Subject: Floor-mounted six-axis robot arm for our casting wash and deburring cells

Hello,

We need a heavy six-axis robot arm to lift castings out of wash machines and set them down in deburring cells. People do this now with a hoist, in spray, grit and wet swarf. We plan 300 arms a year.

The arm has to carry 170 kg, gripper included, at a reach of 2650 mm from its vertical axis to the wrist centre. The load's centre of mass lies up to 200 mm in front of the tool flange and 150 mm off its axis. Our grippers fit ISO 9409-1-125-6-M10. The three main axes should reach 100°/s and the three wrist axes 160°/s, with ±0.1 mm repeatability. The cells stand all round the arm, so it must turn 180° each way with no dead sector.

The wash machine has a door 420 mm square. The wrist, held straight, and the first 700 mm of forearm behind its centre must go in. The wrist needs IP67, the rest IP54.

The arm bolts to a floor rated for 1200 kg of robot. The drives run on three-phase 400 V and stand in a dry cabinet some metres away. The arm should unplug at its foot and still know its position when it is plugged in again. If somebody is trapped, a fitter must be able to free any single axis from the foot with the drives off, but only after turning a key at the cabinet.

Please send us a layout, with a frank list of anything that falls short.

Regards,
Production Engineering

**Design reasoning**

**What the load asks of each joint**

Before any balancing, the worst hold is the arm stretched level. The link lengths are 250 mm from waist to shoulder, 1152 mm to the elbow, then 1250 mm along and 205 mm up to the wrist centre. They add up to 250 + 1152 + √(1250² + 205²) = 2669 mm. The flange face lies 208 mm further out.

With the lower arm 80° forward, the load hangs 2.79 m from the shoulder: 170 × 9.81 × 2.79 = 4650 N m. The links add an estimated 6250 N m, so the shoulder sees about 10 900 N m. The elbow sees 170 × 9.81 × 1.66 = 2770 N m from the load and about 4200 N m in all.

**Holding up the shoulder**

| Option | Result at the limits |
|---|---|
| 5.5 kW motor alone | 10 900 / (35 × 0.85) needs 366:1; 100°/s then asks 6100 rpm of a 3600 rpm motor |
| Counterweight on a parallel link | 5300 N m at a 0.7 m lever is 770 kg, far past 1200 kg in total |
| Gas spring beside the arm | about 21 kg; chosen |

The spring gives up to 40 kN. With the arm 80° forward its line passes 133 mm from the shoulder axis, so it takes 5300 N m and leaves 5600. With the arm upright, both its pins and the shoulder lie nearly in line and it gives almost no torque. The worst balanced hold is therefore in between: about 50° forward with the forearm level, the joint sees some 9400 N m, the spring takes 36.3 kN × 89 mm = 3230, and about 6200 are left.

**Getting the wrist through the door**

A motor on the bend axis is the simple answer. The bend reducer ends 133 mm from the centre and the motor is 191 mm long, which makes 324 mm on one side. With 184 mm for the other cheek the wrist is 508 mm wide and doesn't fit.

So all three wrist motors stand on the elbow housing, above the elbow axis:

- The roll motor turns a spur pair and a hollow reducer.
- The bend motor turns a tube inside the forearm through a belt.
- The flange motor turns a bar inside that tube.

Bevel gears and a belt in each cheek lead on to the bend axis. The fork is then 2 × (147 + 0.8 + 36) = 368 mm wide. No motor or cable sits in the wash zone, and no cable crosses the roll axis.

The bar is Ø22.2 on bearings 761 mm apart. It whirls at π²/0.761² × 0.0222/4 × 5170 = 490 rad/s, about 4700 rpm, and runs at 2900. The price is coupled wrist motions, which the controller has to correct.

**Motors and reducers**

Three 5.5 kW motors (35 N m) drive the main axes and three 1.8 kW motors (11.5 N m) the wrist. Cycloidal reducers carry the links on their own preloaded bearings, which suits the repeatability.

| Axis | Hold, N m | Rated / peak, N m | Top speed | Motor rpm |
|---|---|---|---|---|
| Waist | none | 3136 / 7800 | 120°/s | 2980 |
| Shoulder | 6200 | 4900 / 12 250 | 110°/s | 3530 |
| Elbow | 4200 | 3724 / 8000 | 120°/s | 3220 |
| Roll | 780 | 1010 / 2640 | 205°/s | 3770 |
| Bend | 780 | 1000 / 2500 | 180°/s | 3650 |
| Flange | 250 | 600 / 1500 | 215°/s | 2900 |

The large motors allow 3600 rpm and the small ones 4000. The shoulder motor can hold 35 × 192.75 × 0.85 = 5730 N m without end, 8% short of its worst hold, so long stops in that pose go on the brake. That takes 6200 / 192.75 = 32 N m, which the motor's order has yet to name. The roll reducer carries the whole forearm. Its tilt is estimated at 3150 N m while the elbow holds 4200, and at 6750 if the elbow pulled the 9300 that its own reducer allows at peak, so it gets roller bearings rated 7000. At its peak of 93 N m the elbow motor could give 93 × 161 × 0.85 = 12 700, so its driver is limited to 8000 N m, which keeps the tilt to 3150 + 3600 × 3800 / 5100 = 5830.

**A full turn with an end stop**

The turret's dog is 36 mm wide at its nose and the stop's head 44 mm. A fixed stop at 293 mm radius would cost (18 + 22) / 293, or 8°, at each end. The stop is therefore a lever that the dog tips 15° each way on to a cast seat, so the turret passes 180° before it is held.

At the waist's peak torque the dog pushes with 7800 / 0.293 = 26.6 kN, about 105 mm above the seat's edge. The 70 × 25.4 mm section sees 135 MPa, which S355 bears: this thick, it yields at 345.

**Leads through the turning waist**

The waist reducer is hollow and its motor stands beside the axis, which frees the centre for twelve leads. Each lies in a loose loop of at least 1.5 m in the base, so 180° twists it by no more than 120° a metre. Eight leads go on in a Ø42 conduit outside the lower arm to the elbow motors.

Two sockets at the foot take the cabinet's cables. Beside them a plate carries six brake buttons and a board with two lithium cells. The cells keep the encoders' turn counts while the arm is unplugged. The buttons are live only while the cabinet's key is turned. The key also parts the motors from their drivers and shorts their windings, and a sign printed on the plate over the buttons says to sling the arm from a hoist first.

**Pieces, materials and processes at 300 a year**

This volume pays for foundry patterns but not for die-casting dies. Iron goes where the loads and bolt threads are heaviest, aluminium where weight hangs on the elbow.

| Pieces | Material | Process and what it asks |
|---|---|---|
| Base, turret, lower arm, elbow housing, wrist body | ductile iron | sand cast with cores, milled; 3 mm stock on seats |
| Forearm tube, fork, oval covers | aluminium A356 | sand cast; tube turned at both ends, the others milled |
| Gear case, belt case, motor plate | aluminium A356 | plain patterns with 1.2° draft, milled |
| Motor and connection boxes | steel DC01 | laser cut, bent, welded |
| Conduit brackets | mild steel S235 | laser cut, two of the three kinds bent |
| Waist stop | S355 | plasma cut, reamed |
| Spur gears | 16MnCr5 | hobbed, carburised, lapped in pairs |
| Drive shafts, balancer pins, tool flange | 42CrMo4 | turned, ground |
| Cable tube, trunnions, cartridge, reducer cap | C45 | turned, ground |
| Bearing keeper, eye spacers | C45 | turned |
| Elbow cap, flange collar | aluminium 6061-T6 | turned |
| Brake and battery board | FR4 | etched |
| Gaskets; cable tray | NBR; acetal | die cut; laser cut |

Motors, reducers, bevel gears, belts, bearings, seals and the gas spring are bought.

**Keeping water out and grease in**

Lip seals close the turning joints, O-rings the reducer spigots and gaskets the oval covers. Further lip seals inside keep grease off the belts. There are seven grease rooms; the waist, roll, fork and wrist rooms have vent valves. The motors are IP65 themselves, so their boxes only keep off spray and knocks, and drain at the rims.

**Order of assembly and service**

1. Bolt turret and base together on a turnover stand, lay the harness loop and close the tray.
2. Add the waist motor, then the lower arm with its shoulder reducer, then the shoulder motor.
3. Build the forearm on a bench: drive shafts, fork, wrist, belts, covers.
4. Join it to the elbow housing, fit the wrist motors and bolt the elbow to the lower arm.
5. Pin in the gas spring and charge it, then fit the boxes and the conduit.

With the oval covers off, the bend reducer and the opposite bearing come out sideways, and the wrist body then leaves the fork to the front. The elbow belt's tension is measured through a window. The bolts between tube and fork lie inside the forearm, which leaves the neck smooth but means that joint is not opened in the field.

**Check against the brief**

| Target | Verdict |
|---|---|
| 170 kg, centre 200 / 150 mm off | Wrist torques: met, with holds of 780 / 1010, 780 / 1000 and 250 / 600 N m. Shoulder, about 50° forward with the forearm level: missed as a continuous hold, about 27% over its reducer's rating and somewhat over its motor's. Elbow, with the forearm level: missed likewise, up to about 15% over its reducer's rating. Both stay well under the peaks. Such poses must stay a short part of the cycle; life to be tested. The shoulder needs a reducer rated 7000 N m at about 210:1 (3500 rpm at 100°/s) and the elbow one rated 4900, about 13 and 17% over holds that rest on estimated weights; its motor then holds 35 × 210 × 0.85 = 6250 at the shoulder, so long stops there stay on the brake. The shoulder's hold, and the larger unit's room beside the gas spring, have to be reworked with them |
| Reach 2650 mm | Met: the shoulder stops 80° forward, where the links give 250 + 1152 × sin 80° + 1267 = 2651. A lower arm of 1135 mm would reach 2652 only if it lay level, and 2634 at the stop |
| 100°/s main, 160°/s wrist | Met without load: 110 and 180 at the slowest axes, in the motors' intermittent range; the shoulder's new reducer leaves it 3600 × 6 / 210 = 103. At its worst hold it needs 6200 / (210 × 0.85) = 35 N m at 3500 rpm; the motor's torque curve has to show that, or a stronger motor goes in |
| ±0.1 mm | To be tested; the lapped spur pairs at waist and roll keep some backlash. The 0.3 mm drawn at the waist is 0.3 / 138 / 35.61 × 2650 = 0.16 mm at the wrist centre, so if the test fails that pair needs an adjustable centre distance |
| 180° each way | Met: the tipped lever's flank stands about 24 mm past the middle, so the dog is held (24 − 18) / 293, or 1°, beyond 180° |
| 420 mm door, 700 mm deep | Met: 368 mm wide |
| IP67 wrist, IP54 body | To be tested |
| 1200 kg | Met as drawn: 1050 kg. The larger reducers and the buffers may add 150 at most and have to be weighed in |
| ISO 9409-1-125-6-M10 | Met: six M10 and a 10 H7 dowel hole on 125, rim 160, recess 80 |
| 400 V, plugs at the foot, position kept | Met: 400 V motors, two sockets; the encoders draw 6 × 0.03 = 0.18 mA, so one usual 2.4 Ah cell lasts some 13 000 h |
| Axes freed by hand, with key | Met on the arm's side: one button an axis; the key switch belongs to the cabinet. A freed shoulder or elbow can fall on whoever is trapped, so the key also shorts the motor windings. That slows the arm but doesn't carry it: the sign at the buttons has it slung from a hoist first, and how slowly it sinks without one has to be tested |
| 300 a year | Met by the processes chosen |

Other weak spots:

- At the elbow reducer's full 9300 N m the roll reducer's tilt margin would be only about 4%, and a load far out in front would use it up. The elbow motor's own 12 700 would tilt it with 3150 + 3600 × 8500 / 5100 = 9150, past its 7000, so the elbow driver's limit of 8000 N m must stay set. It leaves about 17%; the hardest starts get slower.
- After a crash at full speed the waist stop is bent and has to be replaced. The shoulder and elbow stops catch only a slow overrun. They need buffers and lugs that stop the arm at full speed and load, without costing the shoulder its 80°; their size has to be worked out. By then the gas spring has shortened from 717 to 622 mm and has at most 25 of its 120 mm stroke left, about 10° of the arm, so buffers that need more also need a longer spring.

The model that follows doesn't yet have the larger reducers or the new buffers and lugs, and both hold up its release: the reducers alter castings, and the stops guard people.

design.py (build123d, millimetres) builds the pieces and their assembly, and ends with product, the parts list, where each made piece names the folder of its shop programs. Its other words: bodies: what moves as one, the first standing still; joins: how the copies of a body hold; joints: a tree, each at 0 in the pose drawn; stops: copies that meet at the end of a range; loops: pins that close a linkage; couples: gears, screws, belts and cables; followers: pushed along until they touch; cables: drawn only; order: each copy with the way it comes from, and how far; show: about six seconds of the product at work; stands: false if it is held, hung or bolted down; mounted: what a wall, door or bench holds; pushed: stays until it is moved on; yearly: how many are made in a year; spec: the ratings, loads, sizes and flows of such a product; drives: what moves each axis; tools: tool points with their payload. Part 1 of 5:

FILE: design.py
"""Six-axis handling robot: 170 kg payload, 2650 mm reach, high-protection version."""

import math
from collections import namedtuple
from functools import cache

from build123d import *


# ---------------------------------------------------------------- axes
SHOULDER_X, SHOULDER_Z = -250, 675  # axis 2, in front of axis 1 and above the floor
ARM_LENGTH = 1152  # axis 2 to axis 3; the wrist centre reaches 2650 with the arm 80 degrees forward
ELBOW_RISE = 205  # axis 3 to axis 4
FOREARM_LENGTH = 1250  # axis 3 to the wrist centre
FLANGE_REACH = 208  # wrist centre to the flange face
LEAN, DROOP = 30, 30

WORLD = Location()
ARM = Pos(SHOULDER_X, 0, SHOULDER_Z) * Rot(0, LEAN, 0)  # on axis 2, z up the lower arm
ELBOW = ARM * Pos(0, 0, ARM_LENGTH)  # on axis 3, the forearm points to -x
ROLL = ELBOW * Pos(0, 0, ELBOW_RISE)  # on axis 4
FORK = ROLL * Pos(-FOREARM_LENGTH, 0, 0)  # at the wrist centre
HAND = FORK * Rot(0, -DROOP, 0)  # the flange looks to -x
UP, DOWN, NEAR, FAR, FRONT, REAR = (0, 0, 1), (0, 0, -1), (0, -1, 0), (0, 1, 0), (-1, 0, 0), (1, 0, 0)

# ---------------------------------------------------------------- shop standards
STOCK = 3  # left on castings where they are machined
LEAD_IN, SEAL_LEAD = 0.5, 1.5  # chamfer on seats, spigots and shaft ends; where an O-ring or a lip seal passes
DRAFT = math.tan(math.radians(1.2))  # of castings from a plain pattern
SLIP = 0.04  # an h7 spigot is this much under its H7 seat
PRESS = 0.06  # a pressed pin or tube is this much over its seat
CAP_PRESS = 0.2  # and the large elbow cap this much
GRIP, LIGHT_GRIP = 0.015, 0.01  # an N7 or m5 seat grips its bearing by this much, a reamed hole its dowel; an m5 seat under 18 mm
SHEET, PLATE = 1.9, 3.04  # covers; brackets and plates with clinch nuts
EDGE_BREAK, TUMBLER = 0.3, 300  # cut edges are broken: in the tumbler on pieces up to this length, by the deburring brush on longer sheets
RIM_PLAY = 1  # between a cast rim and its sheet box; pads at the screws are dressed to the box
PITCH = {3: 0.5, 5: 0.8, 6: 1, 8: 1.25, 10: 1.5, 12: 1.75, 16: 2}
PLUG_SEAT = 18  # spot face for the collar and sealing ring of a DIN 908 M10x1 plug
TAP_DRILL = {3: 2.5, 5: 4.2, 6: 5, 8: 6.8, 10: 8.5, 12: 10.2, 16: 14}
CLEAR = {3: 3.4, 5: 5.5, 6: 6.6, 8: 9, 10: 11, 12: 13.5, 16: 17.5}
HEAD = {3: 5.5, 5: 8.5, 6: 10, 8: 13, 10: 16, 12: 18, 16: 24}  # ISO 4762
HEX_KEY = {3: 2.5, 5: 4, 6: 5, 8: 6, 10: 8, 12: 10, 16: 14}
SINK = {6: 11, 8: 15, 10: 18, 12: 20, 16: 26}  # counterbores
KEYWAY = {16: (5, 5, 3), 17: (5, 5, 3), 22: (6, 6, 3.5), 35: (10, 8, 5), 40: (12, 6, 3.9)}  # DIN 6885: width, height, depth in the shaft; on the 40 tube the low key of part 3
GROOVE = {16: (15.2, 1.1, 1), 17: (16.2, 1.1, 1), 22: (21, 1.3, 1.2), 40: (37.5, 1.85, 1.75)}  # DIN 471: diameter, width, ring
CIRCLIP = {16: (3.7, 2.2, 1.7, 3.4, 3.3), 17: (3.8, 2.3, 1.7, 3.4, 3.4), 22: (4.2, 2.8, 2, 4, 3.6), 40: (6, 4.4, 2.5, 5, 5.6)}  # lug, back, plier hole, lug's width, gap

Holes = namedtuple("Holes", "spots way d depth tap pitch ream", defaults=[0, None, False])  # drilled against way; tap: the thread's depth; pitch, if it is fine
Seat = namedtuple("Seat", "spots way d depth cored fit lead", defaults=[None, False, LEAD_IN])  # a round recess; cored: the hole in its floor, None if cut from solid
Facing = namedtuple("Facing", "spot way long wide")  # a flat that is milled
Steps = namedtuple("Steps", "start outside inside grooves tracks", defaults=[(), (), ()])  # a turned piece: (diameter, up to z), ...; tracks: the diameters with a long lead-in, for a seal or a blind entry


def facing(spot, way):
    """The plane at spot that looks along way."""
    way = Vector(way).normalized()
    first = Vector(FAR) if abs(way.X) > 0.5 else Vector(REAR)
    return Plane(Vector(spot), x_dir=first - way * first.dot(way), z_dir=way)


def ring(centre, way, radius, angles):
    """Points on a bolt circle; a count gives even steps, the first half a step from the x axis."""
    angles = [(k + 0.5) * 360 / angles for k in range(angles)] if isinstance(angles, int) else angles
    plane = facing(centre, way)
    return [plane.from_local_coords((radius * math.cos(math.radians(a)), radius * math.sin(math.radians(a)), 0)) for a in angles]


def moved(spots, way, by):
    return [Vector(p) + Vector(way).normalized() * by for p in spots]


def tapped(spots, way, size, thread):
    return Holes(spots, way, size, thread + 3 * PITCH[size], thread)


def port(spots, way, depth):
    """An M10x1 grease port."""
    return Holes(spots, way, 10, depth, 10, 1)


def gauge(spot, way, depth=8):
    """One of the two reamed holes that a pin gauge lines up when an axis is at zero"""
    return Holes([spot], way, 6, depth, ream=True)


def cleared(spots, way, size, depth):
    return Holes(spots, way, CLEAR[size], depth)


# ---------------------------------------------------------------- bought drive units
# Cycloidal reducers, measured back from the carrier's output face: diameters of nose, flange, tail, carrier and its pilot;
# depths of the flange's two faces and of the tail; (thread, radius, angles) of the case bolts and of the carrier bolts.
Reducer = namedtuple("Reducer", "nose flange tail carrier pilot front back length case_bolts carrier_bolts bore")
IN_FOURS = [a + b for a in (0, 90, 180, 270) for b in (-20, 0, 20)]
IN_THREES = [a + b for a in (0, 120, 240) for b in (-16, 0, 16)]
RV1 = Reducer(408, 456, 380, 330, 150, 33, 65, 93, (12, 215, 16), (16, 135, 12), 110)
RV2 = Reducer(270, 326, 276, 236, 114.3, 52, 80, 112, (12, 150, [16.4 + 22.5 * k for k in range(16) if k != 8]), (16, 80, IN_FOURS), 56)
RV3 = Reducer(244, 294, 244, 212, 114, 33, 70, 113, (10, 134, 16), (16, 85, 12), 56)
RV4 = Reducer(216, 264, 220, 182, 140, 10, 37, 70, (8, 121, 12), (10, 79, 12), 84)
RV5 = Reducer(156, 188, 150, 134, 70, 50, 64, 71, (8, 86, 12), (10, 55, 12), 30)
RV6 = Reducer(150, 192, 150, 128, 50, 26, 49, 76, (8, 85, 12), (8, 52, IN_THREES), 30)
PILOT_HEIGHT = 4
RATIO = {"waist": 35.61, "shoulder": 192.75, "elbow": 161, "roll": 36.75, "bend": 81, "flange": 81}
# Reducer 4 carries the forearm: 3150 N m of tilt at rest, 5350 when axis 3 starts and 5830 at the 8000 N m to which its driver is limited. So its main bearings have rollers, 52 of 10 x 10 on a 190 circle.
ROLL_TILT = 7000

# Servo motors with the usual 180 and 130 flanges: square, flange thickness, pilot, bolt thread and radius, shaft, lengths of frame, brake and encoder.
Motor = namedtuple("Motor", "square flange pilot bolt circle shaft reach frame brake encoder end_thread")
BIG = Motor(180, 18, 114.3, 12, 100, 35, 79, 205, 55, 36, 10)
SMALL = Motor(130, 12, 110, 8, 72.5, 22, 55, 125, 40, 26, 6)
MOTOR_COLLAR = 4  # pilot and shaft shoulder stand out from the flange

Gear = namedtuple("Gear", "module teeth")
WAIST_WHEEL, WAIST_PINION = Gear(3, 92), Gear(3, 22)
ROLL_WHEEL, ROLL_PINION = Gear(2.5, 81), Gear(2.5, 27)
BACKLASH = 0.1  # times the module. It leaves room for what the quench moves; each pair is then lapped and kept together instead of being ground
Mitre = namedtuple("Mitre", "module teeth face front back")  # its circlip and its shoulder, from the apex
LARGE_MITRE, SMALL_MITRE = Mitre(3, 30, 14, 44, 70), Mitre(2.5, 22, 11, 21, 40)
# Each mitre gear stands between two shim packs. The rear one, 0.1 to 0.9 in steps of 0.05, sets the gauged mounting distance; the front one fills up to the circlip.
# The backlash is then read at the pulleys
SHIM = 0.5
BELT_PITCH, BELT_WIDTH, PULLEY_WIDTH = 8, 20, 24
CHEEK_PULLEY, TUBE_PULLEY_TEETH, MOTOR_PULLEY_TEETH, IDLER_TEETH = 30, 42, 28, 24
Belt = namedtuple("Belt", "teeth wheels")  # wheels: (centre, teeth), anticlockwise; the last is a toothed idler on an eccentric, at mid-throw
TENSIONER_THROW, TENSIONER_FOOT, TENSIONER_SEAT = 5, 5, 11  # its foot lies under the idler, its screw's head this far above the idler's underside
TAPER_BUSHES, BUSH_FOOT = {22: (38.4, 22.3, 6.35), 40: (57.2, 25.4, 9.5)}, 1.7  # by bore, sizes 1108 and 1610: large end, length, screws; the small end over the pulley's inner face


def centres(a, b):
    return a.module * (a.teeth + b.teeth) / 2


def toward(distance, degrees):
    return distance * math.cos(math.radians(degrees)), distance * math.sin(math.radians(degrees))


def case_spots(rv, output, way, depth):
    return ring(Vector(output) - Vector(way) * depth, way, *rv.case_bolts[1:])


def carrier_spots(rv, output, way, depth=0):
    return ring(Vector(output) - Vector(way) * depth, way, *rv.carrier_bolts[1:])


def motor_spots(motor, face, way):
    return ring(face, way, motor.circle, 4)


# ---------------------------------------------------------------- base
FOOT_HALF, FOOT_REAR, FOOT_UNDER, FOOT_TOP, FOOT_CORNER = 315, 365, 12, 45, 100
DECK_TOP, DECK_UNDER = 235, 207
DRUM = [(0, FOOT_TOP - 5), (326, FOOT_TOP - 5), (326, FOOT_TOP), (293, 63, 36), (286, 135, 420), (256, DECK_TOP, 6), (0, DECK_TOP)]
DRUM_ROOM = [(0, -5), (284, -5), (274, 133, 400), (248, DECK_TOP - 16, 14), (175, DECK_TOP - 16), (163, DECK_UNDER - STOCK), (0, DECK_UNDER - STOCK)]
NECK_END, EAR_END, BOX_END, BOX_HALF, BOX_BOTTOM, BOX_TOP = 359, 495, 726, 231, 18, 216
FOOT_PAD = [(175, 225, 8), (225, 175, 8), (FOOT_HALF, 175), (FOOT_HALF, FOOT_HALF), (175, FOOT_HALF)]  # under each corner
BASE_NECK = [(100, -215), (276, -215), (NECK_END - 1, -BOX_HALF)]  # x, y
BASE_EAR = [(NECK_END, 30), (EAR_END, 36, 12), (EAR_END, 197, 12), (NECK_END, 203)]  # x, z; carries the box
STOP_CHEEK = [(322, 200), (322, 256, 4), (345, 256, 4), (357, 226), (357, 200)]  # x, z
ZERO_MARK = [(-250, 186), (-268, 186), (-281, 210, 4), (-281, 230, 2), (-250, 230)]  # radius, z
RIM_NOTCH = [(-38, DECK_TOP + 2), (-10, 206, 4), (10, 206, 4), (38, DECK_TOP + 2)]  # x, z
CORNERS = [(sx, sy) for sx in (-1, 1) for sy in (-1, 1)]
ANCHORS = [(x, side * y, FOOT_TOP) for side in (-1, 1) for x, y in ((-275, 205), (-205, 275), (205, 275), (275, 275))]  # M20 floor bolts
FLOOR_PINS = [(-242, side * 242, FOOT_TOP) for side in (-1, 1)]
WAIST_OUTPUT = (0, 0, DECK_TOP)
BOX_SCREWS = {way: [(476, way[1] * (BOX_HALF - SHEET), z) for z in (55, 178)] for way in (NEAR, FAR)}
TUNNEL_FLOOR = 26
DRAINS = [(415, y, TUNNEL_FLOOR) for y in (-170, 0, 170)]  # also take the fixture's screws
# The waist stop is an upright lever in a well between two blocks. The turret's dog tips it from one seat to the other, so that the waist can pass 180 degrees.
# In a crash at full speed and load it bends over the seat's edge, takes up 5.6 kJ in 26 degrees at 12.5 kN m, and is then replaced
STOP_ROD, STOP_ROD_D, STOP_THICK, STOP_SWING, STOP_GAP, STOP_BLOCK = (293, 0, 60), 20, 25.4, 15, 48, 120
STOP_HALF, STOP_HIP, STOP_HEAD, STOP_HEIGHT, STOP_PLAY = 35, 95, 22, 228, 1.3  # half its width, where it starts to narrow, half its head, its top over the rod, its play to each boss
DAMPER_D, LARGE_DAMPER_D, DAMPER_HEIGHT = 40, 50, 20
WELL_WIDTH, WELL_WALL, WELL_MOUTH, STOP_SEAT_LENGTH = 44, 12, 120, 30
STOP_SEAT = [tuple(Vector(STOP_HALF, s).rotate(Axis.Z, -STOP_SWING) + Vector(0, STOP_ROD[2]))[:2] for s in (STOP_HIP - STOP_SEAT_LENGTH, STOP_HIP)]  # y, z
STOP_WELL = [(46, TUNNEL_FLOOR, 12), (54, 104), *STOP_SEAT, (WELL_MOUTH, BOX_TOP + 3), (WELL_MOUTH, 270)]  # y, z; half of it
STOP_WELL_WALL = [(62, FOOT_UNDER), (82, 146, 30), (WELL_MOUTH + 14, BOX_TOP)]
WAIST_GAUGE_X = -272
EARTH_POINT = (414, -110, 40)  # a boss on the tunnel's floor; its face is milled and masked from paint
# The leads lie in a loose loop on a tray under the drum, so that the waist's twist is spread over 1.5 to 1.8 m: under 120 degrees a metre
TRAY_THICK, TRAY_QUARTER = 3, [(304, 171, 10), (223, 171, 10), (171, 223, 10), (171, 304, 10)]
TRAY_SCREWS = [(sx * x, sy * y, FOOT_UNDER) for sx, sy in CORNERS for x, y in ((292, 150), (150, 292))]
LOOP_LEVEL, LOOP_BEND, LOOP_FAR, LOOP_FRONT, LOOP_NEAR = 43, 95, 195, -190, -160  # the bundle's middle
BASE_FACES = [Facing((0, side * 245, 0), DOWN, 2 * FOOT_HALF + 2, 142) for side in (-1, 1)]
BASE_SEATS = [
    Seat([(0, 0, DECK_UNDER)], DOWN, 330, 0, 128),
    Seat([WAIST_OUTPUT], UP, 350, 0, 128),
    Seat([WAIST_OUTPUT], UP, RV1.pilot, PILOT_HEIGHT + 5, 128, True),
    Seat(ANCHORS, UP, 46, 2),
    Seat([EARTH_POINT], UP, 26, 0),
]
BASE_HOLES = [
    Holes(ANCHORS, UP, 24, FOOT_TOP + 2),
    Holes(FLOOR_PINS, UP, 20, FOOT_TOP + 2),
    cleared(carrier_spots(RV1, WAIST_OUTPUT, DOWN), UP, 16, 36),
    *[tapped(spots, way, 6, 16) for way, spots in BOX_SCREWS.items()],
    tapped([EARTH_POINT], UP, 6, 14),
    tapped(TRAY_SCREWS, DOWN, 5, 16),
    Holes(moved([STOP_ROD], REAR, WELL_WIDTH / 2 + WELL_WALL), REAR, STOP_ROD_D - 2 * GRIP, WELL_WIDTH + 2 * WELL_WALL + 2, ream=True),  # a drive fit
    Holes([(STOP_ROD[0] + 16, 0, FOOT_UNDER)], DOWN, 8, TUNNEL_FLOOR - FOOT_UNDER + 2),  # drains the well
    gauge((WAIST_GAUGE_X, 0, ZERO_MARK[-1][1]), UP, 12),
]

# ---------------------------------------------------------------- turret
TURRET_UNDER, TURRET_DECK, TURRET_RADIUS, TURRET_WALL = DECK_TOP + RV1.back, 412, 260, 12
HOUSING_RADIUS, HOUSING_NEAR, HOUSING_FAR = 215, -32, 110
HOUSING_WALL, CUP_RADIUS, MOTOR_WINDOW_CORNER = 20, 140, 60  # the overhung arm stands on the floor of a cup; motor 2 goes in through a window
SHOULDER_OUTPUT = (SHOULDER_X, 0, SHOULDER_Z)
SHOULDER_MOTOR = (SHOULDER_X, 40, SHOULDER_Z)
WAIST_MOTOR_ANGLE = 67.5
WAIST_MOTOR = (*toward(centres(WAIST_WHEEL, WAIST_PINION), WAIST_MOTOR_ANGLE), 436)
WHEEL_LEVEL, WHEEL_BEARING_LEVEL, TUBE_SEAL_LEVEL = 356, 396, 414
CABLE_TUBE_D, CABLE_TUBE_BORE, CABLE_TUBE_TOP = 80, 69.85, 432
BUSH_BOSS, BUSH_HOLE, BUSH_LEVEL, BUSH_TOP, BUSH_CIRCLE = 116, 68, 438, 454, 24  # a split bush holds the leads clear of the tube, so that they twist and don't rub
REAR_PIN = (304, 563)  # balancer pivot: x, z
BALANCER_Y, EYE_WIDTH, EYE_D, PIN_D, PIN_SHANK = -185, 80, 98, 56, 45
EYE_INNER, EYE_OUTER = BALANCER_Y + EYE_WIDTH / 2 + 1, BALANCER_Y - EYE_WIDTH / 2 - 1
REAR_WASHER = (REAR_PIN[0], EYE_INNER + 68, REAR_PIN[1])  # draws the rear pin on to its shoulder
VAULT_NEAR, VAULT_FAR = -135, 46  # the hollow behind the shoulder, in which the harness turns
VAULT_TOP = 550
HAND_HOLE, HAND_RIM, HAND_TOP = (-20, 70, -86, 10), 14, VAULT_TOP + 3  # x and y from and to; the harness is laid in through it
HAND_SCREWS = [(x, y, HAND_TOP) for x in (-2, 52) for y in (HAND_HOLE[2] - HAND_RIM / 2, HAND_HOLE[3] + HAND_RIM / 2)]
ROOF_PAD_UNDER = VAULT_TOP - 24  # the roof takes the balancer's force past the hand hole, and is thicker there
ROOF_PAD = [(-100, VAULT_TOP), (-100, ROOF_PAD_UNDER), (110, ROOF_PAD_UNDER), (206, VAULT_TOP)]  # x, z
HARNESS_WINDOW = (HOUSING_NEAR + HOUSING_WALL, VAULT_FAR - TURRET_WALL - 2, BUSH_TOP, ROOF_PAD_UNDER - 10, 20)  # y and z from and to, corners
VAULT_SIDE = [(-120, 400), (-120, 600), (300, 600), (300, VAULT_TOP), (345, 490), (290, 440, 60), (262, 340), (200, 340), (200, 400)]  # x, z
VAULT_PLAN = [(-76, VAULT_FAR + 30), (-76, VAULT_NEAR, 96), (400, VAULT_NEAR), (400, VAULT_FAR + 30)]
VAULT_ROOM = [(-64, VAULT_FAR - TURRET_WALL), (-64, VAULT_NEAR + TURRET_WALL, 84), (262, VAULT_NEAR + TURRET_WALL, 10), (262, VAULT_FAR - TURRET_WALL, 10)]
TURRET_DRUM = [(0, TURRET_UNDER - STOCK), (228, TURRET_UNDER - STOCK), (228, TURRET_UNDER + 1), (TURRET_RADIUS, TURRET_UNDER + 8, 6), (TURRET_RADIUS, 358, 14), (241, 382, 30), (239, TURRET_DECK, 6), (0, TURRET_DECK)]
GEAR_ROOM = [(0, TURRET_UNDER - 10), (RV1.tail / 2 - STOCK, TURRET_UNDER - 10), (RV1.tail / 2 - STOCK, 338), (226, 338, 10), (226, 400, 24), (76, 400), (72, WHEEL_BEARING_LEVEL), (0, WHEEL_BEARING_LEVEL)]
THROAT = [(-254, 310), (-272, 362, 90)]  # x, z: the front of the neck, up to the housing
APRON_AXIS = -130  # the throat sweeps round it, under the lower arm
APRON_PLAN = [(-430, HOUSING_NEAR), (-430, -68), (-222, -141, 200), (-71, -232), (-40, -232), (-40, HOUSING_NEAR)]
LOBE_SWEEP = 238  # radius that the lower arm's lobe needs
SPINE = [(90, 540), (165, 692, 30), (225, 680, 30), (307, 680), (307, 645), (360, 610), (340, 520)]
CONDUIT_PORT, CONDUIT_PORT_D, PORT_BOSS = (188, VAULT_NEAR, 478), 62, 7
PAD_Y, PAD_Z, PAD_FROM, PAD_TO, RIM_FLAT_Y = 285, 337, 84, 179, 266  # two lifting pads on each side of the rim, and the flat between them
DOG = [(-304, 18, 4), (-276, 18, 10), (-249, 78), (-200, 78)]  # x, y: it strikes the waist stop
DOG_UNDER, DOG_TOP = 250, 277
DOG_GUSSET = [(-288, DOG_TOP - 1), (-288, 286, 3), (-256, 306), (-240, 306), (-240, DOG_TOP - 1)]  # x, z
SHOULDER_BOX = [(-375, 763), (-362, 779), (-138, 779), (-125, 763), (-125, 500), (-190, 430), (-280, 430), (-375, 524)]  # x, z outside
SHOULDER_BOX_START, SHOULDER_BOX_END = 112, 386
SHOULDER_BOX_SCREWS = {FRONT: [(-375 + SHEET, 122, z) for z in (560, 730)], REAR: [(-125 - SHEET, 122, z) for z in (560, 730)]}
HOOD_HALF, HOOD_BOTTOM, HOOD_TOP = 98, 414, 782  # round motor 1
HOOD_SCREWS = {FAR: [(WAIST_MOTOR[0] + x, WAIST_MOTOR[1] + HOOD_HALF - SHEET, 422) for x in (-40, 40)], REAR: [(WAIST_MOTOR[0] + HOOD_HALF - SHEET, WAIST_MOTOR[1] + y, 422) for y in (-40, 40)]}
RIM_BRACKET_SCREWS = [(x, -266, 394) for x in (-76, -48)]
PORT_BRACKET_SCREWS = [(262, VAULT_NEAR - PORT_BOSS, z) for z in (464, 492)]
WAIST_INLET, WAIST_LEVEL, WAIST_VENT = (40, RIM_FLAT_Y, 344), (-60, 246, 390), (-80, 170, TURRET_DECK + 4)  # the level plug stands above the gears' teeth, the vent in the air over it; the drain is in the reducer
SHOULDER_PORT_CIRCLE = (104, (10, 190))  # inlet and outlet, beside motor 2 and through the reducer's carrier
SHOULDER_PORTS = ring(moved([SHOULDER_MOTOR], NEAR, 1)[0], FAR, *SHOULDER_PORT_CIRCLE)
WAIST_LEAD_PORT, WAIST_LEAD_PORT_D = (WAIST_MOTOR[0] + 64, WAIST_MOTOR[1] - HOOD_HALF, 492), 44
SHOULDER_STOPS = [(-116.5, -123, -143), (54.5, 61, 83)]  # degrees from upright: its face, its back, the foot of its rib
TURRET_FACES = [Facing(WAIST_MOTOR, UP, 166, 166), Facing(SHOULDER_MOTOR, FAR, 184, 184)]
TURRET_SEATS = [
    Seat([(0, 0, TURRET_UNDER)], DOWN, RV1.flange + 4, 0, 370),
    Seat([(0, 0, TURRET_UNDER)], DOWN, RV1.tail, 40, RV1.tail, True, SEAL_LEAD),
    Seat([(0, 0, WHEEL_BEARING_LEVEL)], DOWN, 125 - GRIP, 13, 90, True),
    Seat([(0, 0, WHEEL_BEARING_LEVEL + 13)], DOWN, 112, 3, 90),
    Seat([(0, 0, WHEEL_BEARING_LEVEL + 16)], DOWN, 100, 12, 90, True),
    Seat([WAIST_MOTOR], UP, BIG.pilot, 6, 84, True),
    Seat([SHOULDER_OUTPUT], NEAR, 250, 0, 100),
    Seat([SHOULDER_OUTPUT], NEAR, RV2.pilot, SHOULDER_MOTOR[1] + STOCK + 1, RV2.pilot, True),  # one bore centres both the reducer and its motor
    Seat([(REAR_PIN[0], EYE_INNER, REAR_PIN[1])], NEAR, 100, 0, 40),
    Seat([(REAR_PIN[0], EYE_INNER, REAR_PIN[1])], NEAR, PIN_SHANK, 72, PIN_SHANK, True),
    Seat([SHOULDER_MOTOR], FAR, BIG.pilot, 6, 100, True),
    Seat(carrier_spots(RV2, SHOULDER_MOTOR, FAR), FAR, SINK[16], 17),
    Seat([REAR_WASHER], FAR, 70, 0, 36),
]
TURRET_HOLES = [
    tapped(case_spots(RV1, WAIST_OUTPUT, DOWN, RV1.back), DOWN, 12, 25),
    tapped(motor_spots(BIG, WAIST_MOTOR, UP), UP, 12, 21),
    tapped(motor_spots(BIG, SHOULDER_MOTOR, FAR), FAR, 12, 21),
    cleared(carrier_spots(RV2, SHOULDER_MOTOR, FAR, 17), FAR, 16, 25),
    *[tapped([(x, way[1] * PAD_Y, PAD_Z) for x in (-160, -102, 102, 160)], way, 16, 26) for way in (NEAR, FAR)],
    tapped([(x, -RIM_FLAT_Y, 325) for x in (-4, 44)], NEAR, 8, 14),
    tapped([(x, -70, 664) for x in (270, 296)], NEAR, 10, 18),
    *[tapped(spots, way, 6, 12) for way, spots in (*SHOULDER_BOX_SCREWS.items(), *HOOD_SCREWS.items())],
    tapped(RIM_BRACKET_SCREWS + PORT_BRACKET_SCREWS, NEAR, 6, 15),
    tapped(HAND_SCREWS, UP, 6, 17),
    port([WAIST_INLET, WAIST_LEVEL], FAR, 50),
    port([WAIST_VENT], UP, 20),
    port(SHOULDER_PORTS, FAR, SHOULDER_MOTOR[1] + STOCK),
    gauge((WAIST_GAUGE_X, 0, DOG_UNDER), DOWN, 50),
    gauge((SHOULDER_X + HOUSING_RADIUS, HOUSING_NEAR + 6, SHOULDER_Z), REAR),
]

# ---------------------------------------------------------------- lower arm
FRONT_PIN, LOBE_RADIUS = (-146, 43), 80  # balancer pivot: x, z
DISC_RADIUS, DISC_INNER, DISC_OUTER = 199, -36, -135
HEAD_RADIUS, ARM_WALL, ARM_CHAMFER = 146, 11, 14
ARM_HALF_WIDTHS = [(186, 280), (168, 355), (141, 500), (127, 690), (132, 860), (143, 1030), (HEAD_RADIUS, ARM_LENGTH)]  # x, z
ARM_OUTER = [(-256, -50), (-270, 43), (-318, 280), (-362, 500), (-385, 720), (-362, 950), (-320, ARM_LENGTH), (-280, ARM_LENGTH + 165)]  # y, z
CHEEK_EXTRA = 9  # the outer wall is thicker where it hangs over the balancer
ARM_INNER = [(-39, 222), (-6, 290), (6, 350), (-16, 425), (-103, 575), (-166, 725), (-181, 850), (-181, 950)]
ARM_MOUTH = [(168, 355), (80, 297), (24, 232)]  # the edge of the opening in which the balancer swings
HUB_WEB = [(130, 245, 120), (167, 356), (-162, 356), (-181, 280), (-219, 56), (-213, 8), (-DISC_RADIUS, 0)]  # from the disc up into the arm
HUB_ROOM = [(-178, 110), (-168, 280), (-146, 365), (154, 365), (118, 250), (160, 110)]
HUB_RIB = [(20, 345), (126, 390, 90), (130, 540), (180, 540), (180, 345)]  # x, z: the web's outer wall runs out along the arm's rear wall
LOBE_RIB = [(-230, 32), (-218, 32), (-200, 100, 45), (-154, 100, 7), (-154, 116, 7), (-230, 116)]  # x, z: ties the lobe to the disc over the balancer's eye
LOBE_LIP = [(-150, 12), (-232, 12), (-232, -27), (-215, -27)]  # y, z
ELBOW_OUTPUT_Y, HEAD_WEB_Y, HEAD_CAP_Y, HEAD_CAP_D = -205, -230, -262, 236
ELBOW_OUTPUT = (0, ELBOW_OUTPUT_Y, ARM_LENGTH)
ARM_BOSSES = [((-88, -392, 830), 36), ((88, -392, 830), 36), ((-114, -354, 374), 36), ((-100, -338, 243), 40)]  # top, diameter
CLAMP_PADS, BRACKET_SPAN = [(0, -362, 308), (0, -378, 938)], 28
PIN_HEAD_Y = -246
Lug = namedtuple("Lug", "z inner outer angles y damper_radius damper_y thread")  # carries two dampers
LUGS = [Lug(0, 220, 285, (-31, -11), (DISC_INNER - 1, 44), 245, 18, 10), Lug(ARM_LENGTH, 175, 228, (177, 198), (-183, -138), 200, -158, 8)]
SHOULDER_DAMPERS, ELBOW_DAMPERS = ([((x, lug.damper_y, lug.z + z), (side * math.cos(math.radians(a)), 0, -side * math.sin(math.radians(a))))
                                    for side, a in zip((-1, 1), lug.angles) for x, z in [toward(lug.damper_radius, 90 - a)]] for lug in LUGS)
ARM_SEATS = [
    Seat([(0, -RV2.back, 0)], FAR, RV2.flange + 6, 0, 266),
    Seat([(0, -RV2.back, 0)], FAR, RV2.tail, 34, RV2.tail, True, SEAL_LEAD),
    Seat([ELBOW_OUTPUT], FAR, 230, 0, 70),
    Seat([ELBOW_OUTPUT], FAR, RV3.pilot, PILOT_HEIGHT + 2, 70, True),
    Seat([(0, HEAD_WEB_Y, ARM_LENGTH)], NEAR, 206, 0, 70),
    Seat([(0, HEAD_CAP_Y - 8, ARM_LENGTH)], NEAR, HEAD_CAP_D, 8, 222),
    Seat([(FRONT_PIN[0], PIN_HEAD_Y, FRONT_PIN[1])], NEAR, 116, 0, 40),
    Seat([(FRONT_PIN[0], PIN_HEAD_Y, FRONT_PIN[1])], NEAR, PIN_D, 22, PIN_D, True),
    Seat([(FRONT_PIN[0], EYE_INNER, FRONT_PIN[1])], NEAR, PIN_D - 2, 0, 36),
    Seat([(FRONT_PIN[0], EYE_INNER, FRONT_PIN[1])], NEAR, PIN_SHANK, 32, PIN_SHANK, True, 0),  # the pin's own chamfer leads it in
]
ARM_HOLES = [
    tapped(case_spots(RV2, (0, 0, 0), FAR, RV2.back), FAR, 12, 25),
    cleared(carrier_spots(RV3, ELBOW_OUTPUT, NEAR), FAR, 16, 30),
    tapped([top for top, _ in ARM_BOSSES], NEAR, 8, 14),
    tapped([(x + side * BRACKET_SPAN / 2, y, z) for x, y, z in CLAMP_PADS for side in (-1, 1)], NEAR, 6, 15),
    *[tapped([spot], way, lug.thread, 12) for lug, dampers in zip(LUGS, (SHOULDER_DAMPERS, ELBOW_DAMPERS)) for spot, way in dampers],
    gauge((DISC_RADIUS, DISC_INNER - 10, 0), REAR),
    gauge((HEAD_RADIUS, -195, ARM_LENGTH), REAR),
]

# ---------------------------------------------------------------- elbow
ELBOW_NEAR, ELBOW_FAR, ELBOW_WALL, BARREL_RADIUS = ELBOW_OUTPUT_Y + RV3.back, -10, 11, 145
ELBOW_MOTOR = (0, -55, 0)
ROLL_OUTPUT_X, ROLL_RING_RADIUS = -332, 135
ROLL_OUTPUT, ROLL_FACE_X = (ROLL_OUTPUT_X, 0, 0), ROLL_OUTPUT_X + RV4.back
ELBOW_WEB = [(-170, 92), (-170, 225), (-292, 225), (-292, 30, 40), (-225, -12, 200), (-90, -111), (0, 0), (60, 92)]  # x, z
ELBOW_SCOOP = ((-238, 104), 32, (-236, 180), 30)
ELBOW_SHROUD = [(-150, 60), (-20, 60), (-20, 200), (-45, 360), (-150, 360)]  # y, z
ELBOW_STOP, ELBOW_STOP_POCKET = [(-218, 72, 5), (-172, 47, 5), (-122, 102, 5), (-150, 150, 5)], [(-176, 100, 4), (-154, 90, 4), (-136, 108, 4), (-152, 134, 4)]
ELBOW_SLOT, ELBOW_WINDOW = ((-138, 250), 21, (-64, 218), 16), [(-110, 178, 4), (-52, 166, 4), (-104, 136, 4)]
ELBOW_REAR_STOP = (74.5, 60, 36)  # degrees from upright: its face, its back, the foot of its wedge
ELBOW_MARK, ELBOW_MARK_ANGLE = [(-44, 140), (ELBOW_NEAR + 5, 168, 3), (ELBOW_NEAR + 5, 140)], 196  # a ramp on the barrel for the zero mark: y, radius; degrees from upright
ELBOW_FLOOR_Y = ELBOW_NEAR + 48  # behind the reducer
ELBOW_PORTS = [((x * BARREL_RADIUS, ELBOW_FLOOR_Y - 2, z * BARREL_RADIUS), (x, 0, z)) for x, z in (toward(1, 0), toward(1, -75))]  # inlet and outlet
ELBOW_WALL_EDGE = [(-196, 80), (-196, 298), (-85, 284, 150), (20, 208, 200), (112, 92)]
ELBOW_BOX_FRONT = [(-116, -8), (-116, 196), (-200, 226), (-200, 335)]  # x, y outside
ELBOW_BOX_REAR, ELBOW_BOX_END, ELBOW_BOX_HALF = 101, 335, 101
ELBOW_BOX_SCREWS = {FRONT: [(-116 + SHEET, 6, z) for z in (-70, 40)], REAR: [(ELBOW_BOX_REAR - SHEET, 6, z) for z in (-60, 60)]}
ELBOW_LID_SCREWS = {FRONT: [(-200 + SHEET, 320, z) for z in (-45, 68)], REAR: [(ELBOW_BOX_REAR - SHEET, 320, z) for z in (-45, 68)]}
ELBOW_GLAND = (-116, 128, 62)
ELBOW_TIE_SCREWS = [(-116 + SHEET, y, -88) for y in (68, 129)]  # the leads are tied to their nuts
ELBOW_CLAMP_PAD, ELBOW_CLAMP_TURN = (-278, ELBOW_NEAR - 15, 186), -55
ELBOW_BRACKET_SCREWS = ring(ELBOW_CLAMP_PAD, NEAR, BRACKET_SPAN / 2, (ELBOW_CLAMP_TURN, ELBOW_CLAMP_TURN + 180))
ELBOW_FACES = [Facing(ELBOW_MOTOR, FAR, 166, 166)]
ELBOW_SEATS = [
    Seat([(0, ELBOW_NEAR, 0)], NEAR, 2 * BARREL_RADIUS + 8, 0, 234),
    Seat([(0, ELBOW_NEAR, 0)], NEAR, RV3.tail, 44, RV3.tail, True, SEAL_LEAD),
    Seat([(0, ELBOW_FLOOR_Y, 0)], NEAR, BIG.pilot, ELBOW_MOTOR[1] - ELBOW_FLOOR_Y + STOCK + 1, BIG.pilot, True),  # the motor's pilot, in line with the reducer's bore
    Seat([ELBOW_MOTOR], FAR, BIG.pilot, 6, 100, True),
    Seat([(ROLL_FACE_X, 0, ELBOW_RISE)], FRONT, 2 * ROLL_RING_RADIUS + 4, 0, 210),
    Seat([(ROLL_FACE_X, 0, ELBOW_RISE)], FRONT, RV4.tail, 27, RV4.tail, True, SEAL_LEAD),
]
ELBOW_HOLES = [
    tapped(case_spots(RV3, (0, ELBOW_OUTPUT_Y, 0), NEAR, RV3.back), NEAR, 10, 22),
    tapped(motor_spots(BIG, ELBOW_MOTOR, FAR), FAR, 12, 20),
    tapped(case_spots(RV4, (ROLL_OUTPUT_X, 0, ELBOW_RISE), FRONT, RV4.back), FRONT, 8, 18),
    *[tapped(spots, way, 6, 12) for way, spots in ELBOW_BOX_SCREWS.items()],
    tapped(ELBOW_BRACKET_SCREWS, NEAR, 6, 15),
    tapped([(-244, -120, 300)], NEAR, 8, 12),
    tapped([(-22, ELBOW_NEAR - 10, 208), (-152, ELBOW_NEAR - 6, 190), (-120, ELBOW_NEAR - 6, 190)], NEAR, 8, 27),
    *[port([spot], way, 28) for spot, way in ELBOW_PORTS],
    gauge((BARREL_RADIUS, ELBOW_NEAR + 15, 0), REAR),
    gauge((ROLL_FACE_X + 13, ROLL_RING_RADIUS, ELBOW_RISE), FAR),
]

# The wrist motors' gear case, belt case and plate, about axis 4
GEAR_CASE_X, GEAR_FLOOR_X, BELT_CASE_X, MOTOR_PLATE_X, MOTOR_FACE_X, FLANGE_MOTOR_X = ROLL_OUTPUT_X + RV4.length, -250, -212, -153, -138, -73
ROLL_WHEEL_X, TUBE_BEARING_X = -238, -200
TUBE_SEAL = (44, 60, 7)  # one in the roll wheel and one in the belt case keep the grease in the gear case, a third in the forearm tube keeps it in the fork
TUNNEL, TUNNEL_BOSS, TUNNEL_RING, TUNNEL_SQUEEZE = 76, 104, 82, 2.4  # the roll pinion's way through the belt case, and its O-ring
ROLL_MOTOR_ANGLE, BEND_MOTOR_ANGLE = -10.5, 39
ELBOW_BELT_CENTRES, ELBOW_IDLER, ELBOW_BELT_X = 176, (92, 37.3), TUBE_BEARING_X + 17
ELBOW_BELT = Belt(80, [((0, 0), TUBE_PULLEY_TEETH), ((ELBOW_BELT_CENTRES, 0), MOTOR_PULLEY_TEETH), (ELBOW_IDLER, IDLER_TEETH)])
IDLER_SCREW = (ELBOW_BELT_X - TENSIONER_FOOT, *list(Vector(ELBOW_IDLER[0] + TENSIONER_THROW, ELBOW_IDLER[1]).rotate(Axis.Z, BEND_MOTOR_ANGLE))[:2])
ROLL_MOTOR = (MOTOR_FACE_X, *toward(centres(ROLL_WHEEL, ROLL_PINION), ROLL_MOTOR_ANGLE))
BEND_MOTOR = (MOTOR_FACE_X, *toward(ELBOW_BELT_CENTRES, BEND_MOTOR_ANGLE))
FLANGE_MOTOR = (FLANGE_MOTOR_X, 0, 0)
CASE_RADIUS = 121
CASE_OUTLINE = [(-CASE_RADIUS, -CASE_RADIUS, 120), (45, -CASE_RADIUS, 20), (70, -101, 20), (304, -101, 4), (304, 92, 4), (215, 190, 4), (55, 190, 4), (-40, 115, 10), (-CASE_RADIUS, 83, 119)]  # y, z
WRIST_HOOD = [(-72, -101), (-72, 66), (55, 190), (215, 190), (304, 92), (304, -101)]  # y, z outside
WRIST_HOOD_END = 122
CASE_BOLTS = [(10, 126), (58, 166), (224, 148), (284, 70), (284, -84), (218, -84), (222, 22)]  # y, z
CASE_DOWELS = [(34, 146), (252, -84)]
LID_SCREWS, LID_FLOOR = [toward(113.5, a) for a in (35, 125, 165, 208, 238, 283, 318)], 6  # they hold the belt case's floor down all round the grease room
BELT_WALLS = [(-30, -101), (-72, -70), *WRIST_HOOD[1:]]
CASE_LANDS = [(198, -68, 8), (294, -68, 8), (294, 54, 8), (268, 54, 10), (268, 112, 8), (248, 134, 8), (206, 134, 10), (206, 180, 8), (88, 180, 8)]  # the rooms' far side, round the bolts
GEAR_POCKET = [*CASE_LANDS, (44, 118, 8), (96, 82, 100), (120, 34, 8), (186, 16, 40)]
GEAR_POCKET_VENTS = [(110, 150), (250, 60)]  # also take the fixture's screws
FIXTURE_BOLTS = [CASE_BOLTS[k] for k in (0, 2, 4, 6)]  # the belt case is sunk round these for the heads of the fixture's screws
BELT_ROOM = [*CASE_LANDS, (77, 165, 12), (8, 107, 12), (-16, 107, 8), (-62, 62, 8), (-62, -65, 8), (-27, -91, 8), (96, -91, 8), (96, -40, 4), (170, -40, 4), (170, -91, 8), (198, -91, 8)]
GEAR_CASE_BOLTS, GEAR_CASE_FRONT = (8, 101, 8), GEAR_CASE_X - PILOT_HEIGHT
GEAR_CASE_PORTS = [((GEAR_CASE_FRONT, 152, -28), FRONT), ((GEAR_CASE_FRONT + 26, 10, 2 - CASE_RADIUS), DOWN)]  # vent and filler
WRIST_HOOD_SCREWS = {UP: [(MOTOR_PLATE_X + 7.5, y, 190 - SHEET) for y in (110, 170)], FAR: [(MOTOR_PLATE_X + 7.5, 304 - SHEET, z) for z in (-50, 40)]}
BELT_WINDOW, BELT_WINDOW_SIZE = facing((BELT_CASE_X + 33, 135, 190 - (33 + STOCK) * DRAFT), (DRAFT, 0, 1)), (32, 100, 12)  # the belt is hooked on and its tension measured through it
BELT_COVER_SCREWS = [(0, side * 61, 0) for side in (-1, 1)]
COUPLING_X, COUPLING_HUB, COUPLING_SCREW = MOTOR_PLATE_X + 2, 18, 19.5  # its front, the length of each hub and of the spider, its screws from the axis


def across(x, spots):
    return [(x, y, z) for y, z in spots]


GEAR_CASE_FACES = [Facing((BELT_CASE_X, 91, 34), REAR, 430, 316)]
GEAR_CASE_SEATS = [
    Seat([(GEAR_CASE_X - PILOT_HEIGHT, 0, 0)], FRONT, RV4.tail, PILOT_HEIGHT, 182, True),
    Seat(ring((GEAR_FLOOR_X, 0, 0), REAR, *GEAR_CASE_BOLTS[1:]), REAR, 14, 0),
    Seat([GEAR_CASE_PORTS[1][0]], DOWN, PLUG_SEAT, 0),
]
GEAR_CASE_HOLES = [
    cleared(ring((GEAR_FLOOR_X, 0, 0), REAR, *GEAR_CASE_BOLTS[1:]), REAR, 8, 14),
    tapped(across(BELT_CASE_X, CASE_BOLTS), REAR, 8, 19),
    Holes(across(BELT_CASE_X, CASE_DOWELS), REAR, 8 - GRIP, 14, ream=True),
    tapped(across(BELT_CASE_X, LID_SCREWS), REAR, 6, 16),
    *[port([spot], way, 17) for spot, way in GEAR_CASE_PORTS],
    tapped([(GEAR_CASE_FRONT, 290, -41)], FRONT, 6, 10),
    tapped([(GEAR_CASE_FRONT + 20, 268, -101 + 20 * DRAFT)], DOWN, 6, 8),
    cleared(across(GEAR_CASE_FRONT, GEAR_POCKET_VENTS), FRONT, 6, 10),
]
BELT_CASE_FACES = [Facing((BELT_CASE_X, 91, 34), FRONT, 430, 316), Facing((MOTOR_PLATE_X, 93, 36), REAR, 426, 312)]
BELT_CASE_SEATS = [
    Seat([(TUBE_BEARING_X + 15, 0, 0)], REAR, 68, 17, 50, True),  # the bearing floats: the forearm grows more than the drive tube
    Seat([(TUBE_BEARING_X - 2, 0, 0)], REAR, TUBE_SEAL[1], TUBE_SEAL[2], 48, True),
    Seat([(MOTOR_PLATE_X, *ROLL_MOTOR[1:])], REAR, TUNNEL_RING + 6, TUNNEL_SQUEEZE, TUNNEL - 4),
    Seat([IDLER_SCREW], REAR, 48, 0, 0),
    Seat(across(BELT_CASE_X + LID_FLOOR, LID_SCREWS), REAR, SINK[6], 0),
]
BELT_CASE_HOLES = [
    cleared(across(MOTOR_PLATE_X, CASE_BOLTS), REAR, 8, 60),
    *[Holes(across(x, FIXTURE_BOLTS), out, SINK[8], 6) for x, out in ((BELT_CASE_X, FRONT), (MOTOR_PLATE_X, REAR))],
    Holes(across(MOTOR_PLATE_X, CASE_DOWELS), REAR, 8, 60, ream=True),
    tapped([IDLER_SCREW], REAR, 8, 16),
    cleared(across(BELT_CASE_X, LID_SCREWS), FRONT, 6, LID_FLOOR + 2),
    tapped([BELT_WINDOW.from_local_coords(spot) for spot in BELT_COVER_SCREWS], BELT_WINDOW.z_dir, 5, 13),
]
MOTOR_PLATE_FACES = [Facing((MOTOR_PLATE_X, 115, 44), FRONT, 380, 294), Facing(FLANGE_MOTOR, REAR, 132, 132), Facing(ROLL_MOTOR, REAR, 130, 130), Facing(BEND_MOTOR, REAR, 130, 130)]
MOTOR_PLATE_SEATS = [Seat([face], REAR, SMALL.pilot, 6, cored, True) for face, cored in ((ROLL_MOTOR, TUNNEL), (BEND_MOTOR, 92), (FLANGE_MOTOR, 92))]
MOTOR_PLATE_HOLES = [
    cleared(across(MOTOR_FACE_X, CASE_BOLTS), REAR, 8, 16),
    Holes(across(MOTOR_FACE_X, CASE_DOWELS), REAR, 8, 16, ream=True),
    tapped([p for face in (ROLL_MOTOR, BEND_MOTOR, FLANGE_MOTOR) for p in motor_spots(SMALL, face, REAR)], REAR, 8, 18),
    *[tapped(spots, way, 5, 10) for way, spots in WRIST_HOOD_SCREWS.items()],
    Holes([(COUPLING_X + 2.5 * COUPLING_HUB, -63, COUPLING_SCREW)], NEAR, 12, 26),  # for the key of the coupling's screw
]

# ---------------------------------------------------------------- forearm and wrist, about the wrist centre
CROSS_X = 288  # the cross shafts
NECK_X, ROOT_X = 440, FOREARM_LENGTH + ROLL_OUTPUT_X  # tube and fork are two castings
NECK_RADIUS, NOSE_D, NOSE_X, NOSE_BORE = 95, 96, CROSS_X + LARGE_MITRE.back, 54
# Lip seals stand behind the gears' bearings and keep the grease from the belts and the forearm: shaft, seat, width
CROSS_SEAL, BAR_SEAL, CAP_SEAL, SEAL_GAP = (30, 42, 7), (20, 28, 4), (30, 40, 4), 1
NECK_BOLTS, RETAINER_BOLTS, NECK_FLANGE, NECK_WASHER = (10, 58, 12), (5, 40, 3), 22, 6.5
NECK_DOWEL, NECK_DOWELS = (12, 28), ring((NECK_X, 0, 0), REAR, 75, (0, 150))  # they clock the fork; the nose centres it, and the bolts' friction carries the roll torque
NECK_DOWEL_PLAY = 0.2  # in the tube, so that both dowels go in beside the nose
FORK_FRONT_RADIUS, FORK_REAR_RADIUS, FORK_HALF, FORK_WALL = 111, 102, 147, 10
FORK_GAP = [(-130, -133), (200, -133, 32), (202, 10, 60), (186, 58, 40), (122, 98, 30), (-130, 98)]  # x, y
FORK_NECK = [(280, -138, 141, 101, 6), (330, -130, 141, 101, 20), (368, -112, 128, 99, 56), (404, -99, 103, 96.5, 85), (NECK_X + STOCK, -95, 95, 95, 94)]  # x, y from and to, half height, corner
FORK_ROOM = [(212, -140), (212, 20, 30), (196, 70, 20), (160, 110), (372, 110), (372, -140)]  # x, y
WRIST_STOP = [(99, 90, 130, 46, 86), (85, 106, 124, 52, 70)]  # y, x from and to, z from and to
NEAR_BOSS_Y, FAR_BOSS_Y, TRUNNION_Y, CHEEK_FLOOR_Y = -106, 84, -100, 112
TRUNNION_D, TRUNNION_SPIGOT, TRUNNION_END, TRUNNION_BOLTS = 100, 64, 144, (6, 41, 6)
CARTRIDGE_D, CARTRIDGE_END, CARTRIDGE_BOLTS = 100, TRUNNION_END, (6, 59, 6)
PULLEY_Y, CHEEK_IDLER = FORK_HALF + TENSIONER_FOOT, (CROSS_X / 2, 41.7)  # a belt in each cheek: axis 5 in the far one, axis 6 in the near one
CHEEK_BELT = Belt(103, [((0, 0), CHEEK_PULLEY), ((CROSS_X, 0), CHEEK_PULLEY), (CHEEK_IDLER, IDLER_TEETH)])
TENSIONER_SCREWS = {way: (CHEEK_IDLER[0] + TENSIONER_THROW, way[1] * FORK_HALF, -way[1] * CHEEK_IDLER[1]) for way in (NEAR, FAR)}
BEND_OUTPUT = (0, CHEEK_FLOOR_Y - RV5.front, 0)
GASKET, GASKET_SET, COVER_DEPTH, COVER_SEAT, COVER_EDGE = 1, 0.8, 36, 19, 26  # the gasket is squeezed by a fifth
COVER_INSET = 7.5  # the rim screws, from the edge
FLANGE_OUTPUT = (24 - FLANGE_REACH, 0, 0)
WRIST_FACE_X, WRIST_RADIUS, WRIST_BARREL_RADIUS = FLANGE_OUTPUT[0] + RV6.back, 96, 100
SNAP_RING = (67.7, 1.7, 11)  # on the 6206 of axis 6: diameter, thickness, from the bearing's face. The keeper holds it on the wrist body
SNAP_FACE_X, KEEPER_FLANGE = -SMALL_MITRE.back - SNAP_RING[2], 5
PILOT_BEARING_Y = BEND_OUTPUT[1] - PILOT_HEIGHT - 2  # the nose of reducer 5's input runs in the wrist body, its tail in the reducer cap

def rim_screws(y):
    """Seventeen screws round an oval cover."""
    front, rear = FORK_FRONT_RADIUS - COVER_INSET, FORK_REAR_RADIUS - COVER_INSET
    sides = [(CROSS_X * k / 4, side * (front + (rear - front) * k / 4)) for k in range(5) for side in (-1, 1)]
    ends = [toward(front, 180 + a) for a in (-57, -20, 20, 57)] + [(CROSS_X + x, z) for x, z in (toward(rear, a) for a in (-48, 0, 48))]
    return [(x, y, z) for x, z in sides + ends]


TUBE_OUTLINE = [(0, NECK_X - STOCK), (NECK_RADIUS, NECK_X - STOCK), (96, 620, 3000), (108, 867, 5), (125, 868, 6), (125, 893), (130, 895, 3), (130, ROOT_X + 7 + STOCK), (0, ROOT_X + 7 + STOCK)]  # radius, x
TUBE_HOLES = [
    cleared(ring((NECK_X, 0, 0), FRONT, *NECK_BOLTS[1:]), FRONT, 10, NECK_FLANGE + 2),
    Holes(NECK_DOWELS, FRONT, NECK_DOWEL[0] + NECK_DOWEL_PLAY, 15, ream=True),
    gauge((ROOT_X - 10, 130, 0), FAR),
    tapped(carrier_spots(RV4, (ROOT_X, 0, 0), FRONT), REAR, 10, 26),
    tapped([(707, y, -112) for y in (-21, 21)], DOWN, 8, 12),
    tapped(ring((NOSE_X, 0, 0), FRONT, *RETAINER_BOLTS[1:]), FRONT, 5, 13),
]
FORK_PORTS = [(270, 30, 108), (350, -30, 106)]  # inlet and outlet
WRIST_INLET_ANGLE = 37  # from the top, towards the near side
WRIST_INLET_WAY = (0, *toward(1, 90 + WRIST_INLET_ANGLE))
WRIST_PORTS = [(Vector(-96, 0, 0) + Vector(WRIST_INLET_WAY) * 99, WRIST_INLET_WAY), ((WRIST_BARREL_RADIUS + 3, 0, 0), REAR)]  # inlet; outlet
FORK_FACES = [Facing((CROSS_X / 2 - 4.5, way[1] * FORK_HALF, 0), way, 506, 226) for way in (NEAR, FAR)]
FORK_SEATS = [
    Seat([(0, -FORK_HALF, 0)], NEAR, 125 - GRIP, 16, 114, True),
    Seat([(0, -FORK_HALF + 16, 0)], NEAR, 120, 17, 110, True),
    Seat([(CROSS_X, TRUNNION_Y, 0)], NEAR, 104, 0, 54),
    Seat([(CROSS_X, TRUNNION_Y, 0)], NEAR, TRUNNION_SPIGOT, 21, 64, True),
    Seat([(0, CHEEK_FLOOR_Y, 0)], FAR, RV5.flange + 3, 0, 146),
    Seat([(0, CHEEK_FLOOR_Y, 0)], FAR, RV5.nose, 29, RV5.nose, True, SEAL_LEAD),
    Seat([(CROSS_X, CHEEK_FLOOR_Y, 0)], FAR, 138, 0, 90),
    Seat([(CROSS_X, CHEEK_FLOOR_Y, 0)], FAR, CARTRIDGE_D, 19, 100, True),
    Seat([(NECK_X, 0, 0)], REAR, 2 * NECK_RADIUS + 4, 0, 86),
    Seat([(NECK_X, 0, 0)], REAR, NOSE_D, 37, 96, True),
]
FORK_HOLES = [
    *[tapped(rim_screws(way[1] * FORK_HALF), way, 5, 11.5) for way in (NEAR, FAR)],
    tapped(ring((CROSS_X, TRUNNION_Y, 0), NEAR, *TRUNNION_BOLTS[1:]), NEAR, 6, 13),
    tapped(case_spots(RV5, BEND_OUTPUT, NEAR, RV5.front), FAR, 8, 19),
    tapped(ring((CROSS_X, CHEEK_FLOOR_Y, 0), FAR, *CARTRIDGE_BOLTS[1:]), FAR, 6, 15),
    tapped(ring((NECK_X, 0, 0), FRONT, *NECK_BOLTS[1:]), REAR, 10, 24),
    Holes(NECK_DOWELS, REAR, NECK_DOWEL[0] - GRIP, 18, ream=True),
    *[tapped([spot], way, 8, 16) for way, spot in TENSIONER_SCREWS.items()],
    tapped([(300, y, -112) for y in (-12, 30)], DOWN, 8, 10),
    port(FORK_PORTS, UP, 26),
    gauge((0, 92, 106.5), UP),
]
COVER_FACES = [Facing((CROSS_X / 2 - 4.5, 0, 0), NEAR, 506, 226)]
COVER_SEATS = [Seat(rim_screws(COVER_SEAT), FAR, 11.5, 0)]
COVER_HOLES = [cleared(rim_screws(COVER_SEAT), FAR, 5, COVER_SEAT + 1)]
WRIST_SEATS = [
    Seat([(0, TRUNNION_Y, 0)], NEAR, 112, 0, 54),
    Seat([(0, TRUNNION_Y, 0)], NEAR, TRUNNION_SPIGOT, 23, 64, True),
    Seat([BEND_OUTPUT], FAR, 140, 0, 0),
    Seat([BEND_OUTPUT], FAR, RV5.pilot, PILOT_HEIGHT + 2, 0, True),
    Seat([(0, PILOT_BEARING_Y, 0)], FAR, 30 - GRIP, 7, 0, True),
    Seat([(0, PILOT_BEARING_Y, 0)], FAR, 26, 24),  # right through: an anvil backs the input while its tail bearing is pressed on, and the sealed bearing closes it
    Seat([(WRIST_FACE_X, 0, 0)], FRONT, 2 * WRIST_RADIUS + 4, 0, 140),
    Seat([(WRIST_FACE_X, 0, 0)], FRONT, RV6.tail, 29 + KEEPER_FLANGE, RV6.tail, True, SEAL_LEAD),
    Seat([(SNAP_FACE_X, 0, 0)], FRONT, 70, 0, 56),
    Seat([(SNAP_FACE_X, 0, 0)], FRONT, 62 - GRIP, SNAP_RING[2] + 1, 62 - GRIP, True),
    Seat([WRIST_PORTS[0][0]], WRIST_INLET_WAY, 22, 0),  # the inlet's boss is faced for its plug
]
WRIST_HOLES = [
    tapped(ring((0, TRUNNION_Y, 0), NEAR, *TRUNNION_BOLTS[1:]), NEAR, 6, 15),
    tapped(carrier_spots(RV5, BEND_OUTPUT, NEAR), FAR, 10, 18),
    tapped(case_spots(RV6, FLANGE_OUTPUT, FRONT, RV6.back), FRONT, 8, 14),
    *[port([spot], way, 30) for spot, way in WRIST_PORTS],
    gauge((0, 52, 104), UP),
    gauge((WRIST_FACE_X + 10, WRIST_RADIUS, 0), FAR),  # its partner is the flange's dowel hole
]


# ---------------------------------------------------------------- sketches and features
def rounded_path(corners, closed=True):
    """Edges along corners (u, v) or (u, v, radius)."""
    points, edges, stops = [Vector(c[0], c[1]) for c in corners], [], []
    for k, (corner, p) in enumerate(zip(corners, points)):
        if len(corner) < 3:
            stops.append((p, None, p))
            continue
        a, b = (points[k - 1] - p).normalized(), (points[(k + 1) % len(points)] - p).normalized()
        half = math.radians(a.get_angle(b)) / 2
        run = corner[2] / math.tan(half)
        stops.append((p + a * run, p + (a + b).normalized() * corner[2] * (1 / math.sin(half) - 1), p + b * run))
    for k, (start, middle, end) in enumerate(stops):
        if middle:
            edges.append(Edge.make_three_point_arc(start, middle, end))
        if (closed or k + 1 < len(stops)) and (stops[(k + 1) % len(stops)][0] - end).length > 1e-6:
            edges.append(Edge.make_line(end, stops[(k + 1) % len(stops)][0]))
    return edges


def outline(corners):
    return Face(Wire(rounded_path(corners)))


def inset(corners, by):
    """The corners of an outline, moved inward."""
    points = [Vector(c[0], c[1]) for c in corners]
    turn = math.copysign(1, sum(a.cross(b).Z for a, b in zip(points, points[1:] + points[:1])))
    out = []
    for k, (corner, p) in enumerate(zip(corners, points)):
        a, b = (p - points[k - 1]).normalized(), (points[(k + 1) % len(points)] - p).normalized()
        q = p + Vector(-a.Y - b.Y, a.X + b.X) * (turn * by / (1 + a.dot(b)))
        out.append((q.X, q.Y, *[max(r - by * math.copysign(1, turn * a.cross(b).Z), 1) for r in corner[2:]]))
    return out


def rectangle(u0, u1, v0, v1, *radius):
    return [(u0, v0, *radius), (u1, v0, *radius), (u1, v1, *radius), (u0, v1, *radius)]


def both_sides(corners):
    """Half an outline, and its mirror image."""
    return corners + [(u, -v, *r) for u, v, *r in corners[::-1]]


def left_and_right(corners):
    """The right half of an outline, and its mirror image."""
    return corners + [(-u, v, *r) for u, v, *r in corners[::-1]]


def sector(inner, outer, angles, z=0, x=0):
    """A lug between two angles from upright."""
    return [(x + u, z + v) for u, v in (toward(r, 90 - a) for r, a in ((inner, angles[0]), (outer, angles[0]), (outer, angles[1]), (inner, angles[1])))]


def disc(radius, u=0, v=0):
    return Face(Wire.make_circle(radius, Plane((u, v, 0))))


def oval(a, radius_a, b, radius_b):
    """Two circles and their tangents."""
    a, b = Vector(a), Vector(b)
    along, sine = (b - a).normalized(), (radius_a - radius_b) / (b - a).length
    up, down = (along * sine + Vector(-along.Y, along.X) * side * math.sqrt(1 - sine**2) for side in (1, -1))
    return Face(Wire([
        Edge.make_line(a + up * radius_a, b + up * radius_b), Edge.make_three_point_arc(b + up * radius_b, b + along * radius_b, b + down * radius_b),
        Edge.make_line(b + down * radius_b, a + down * radius_a), Edge.make_three_point_arc(a + down * radius_a, a - along * radius_a, a + up * radius_a)]))
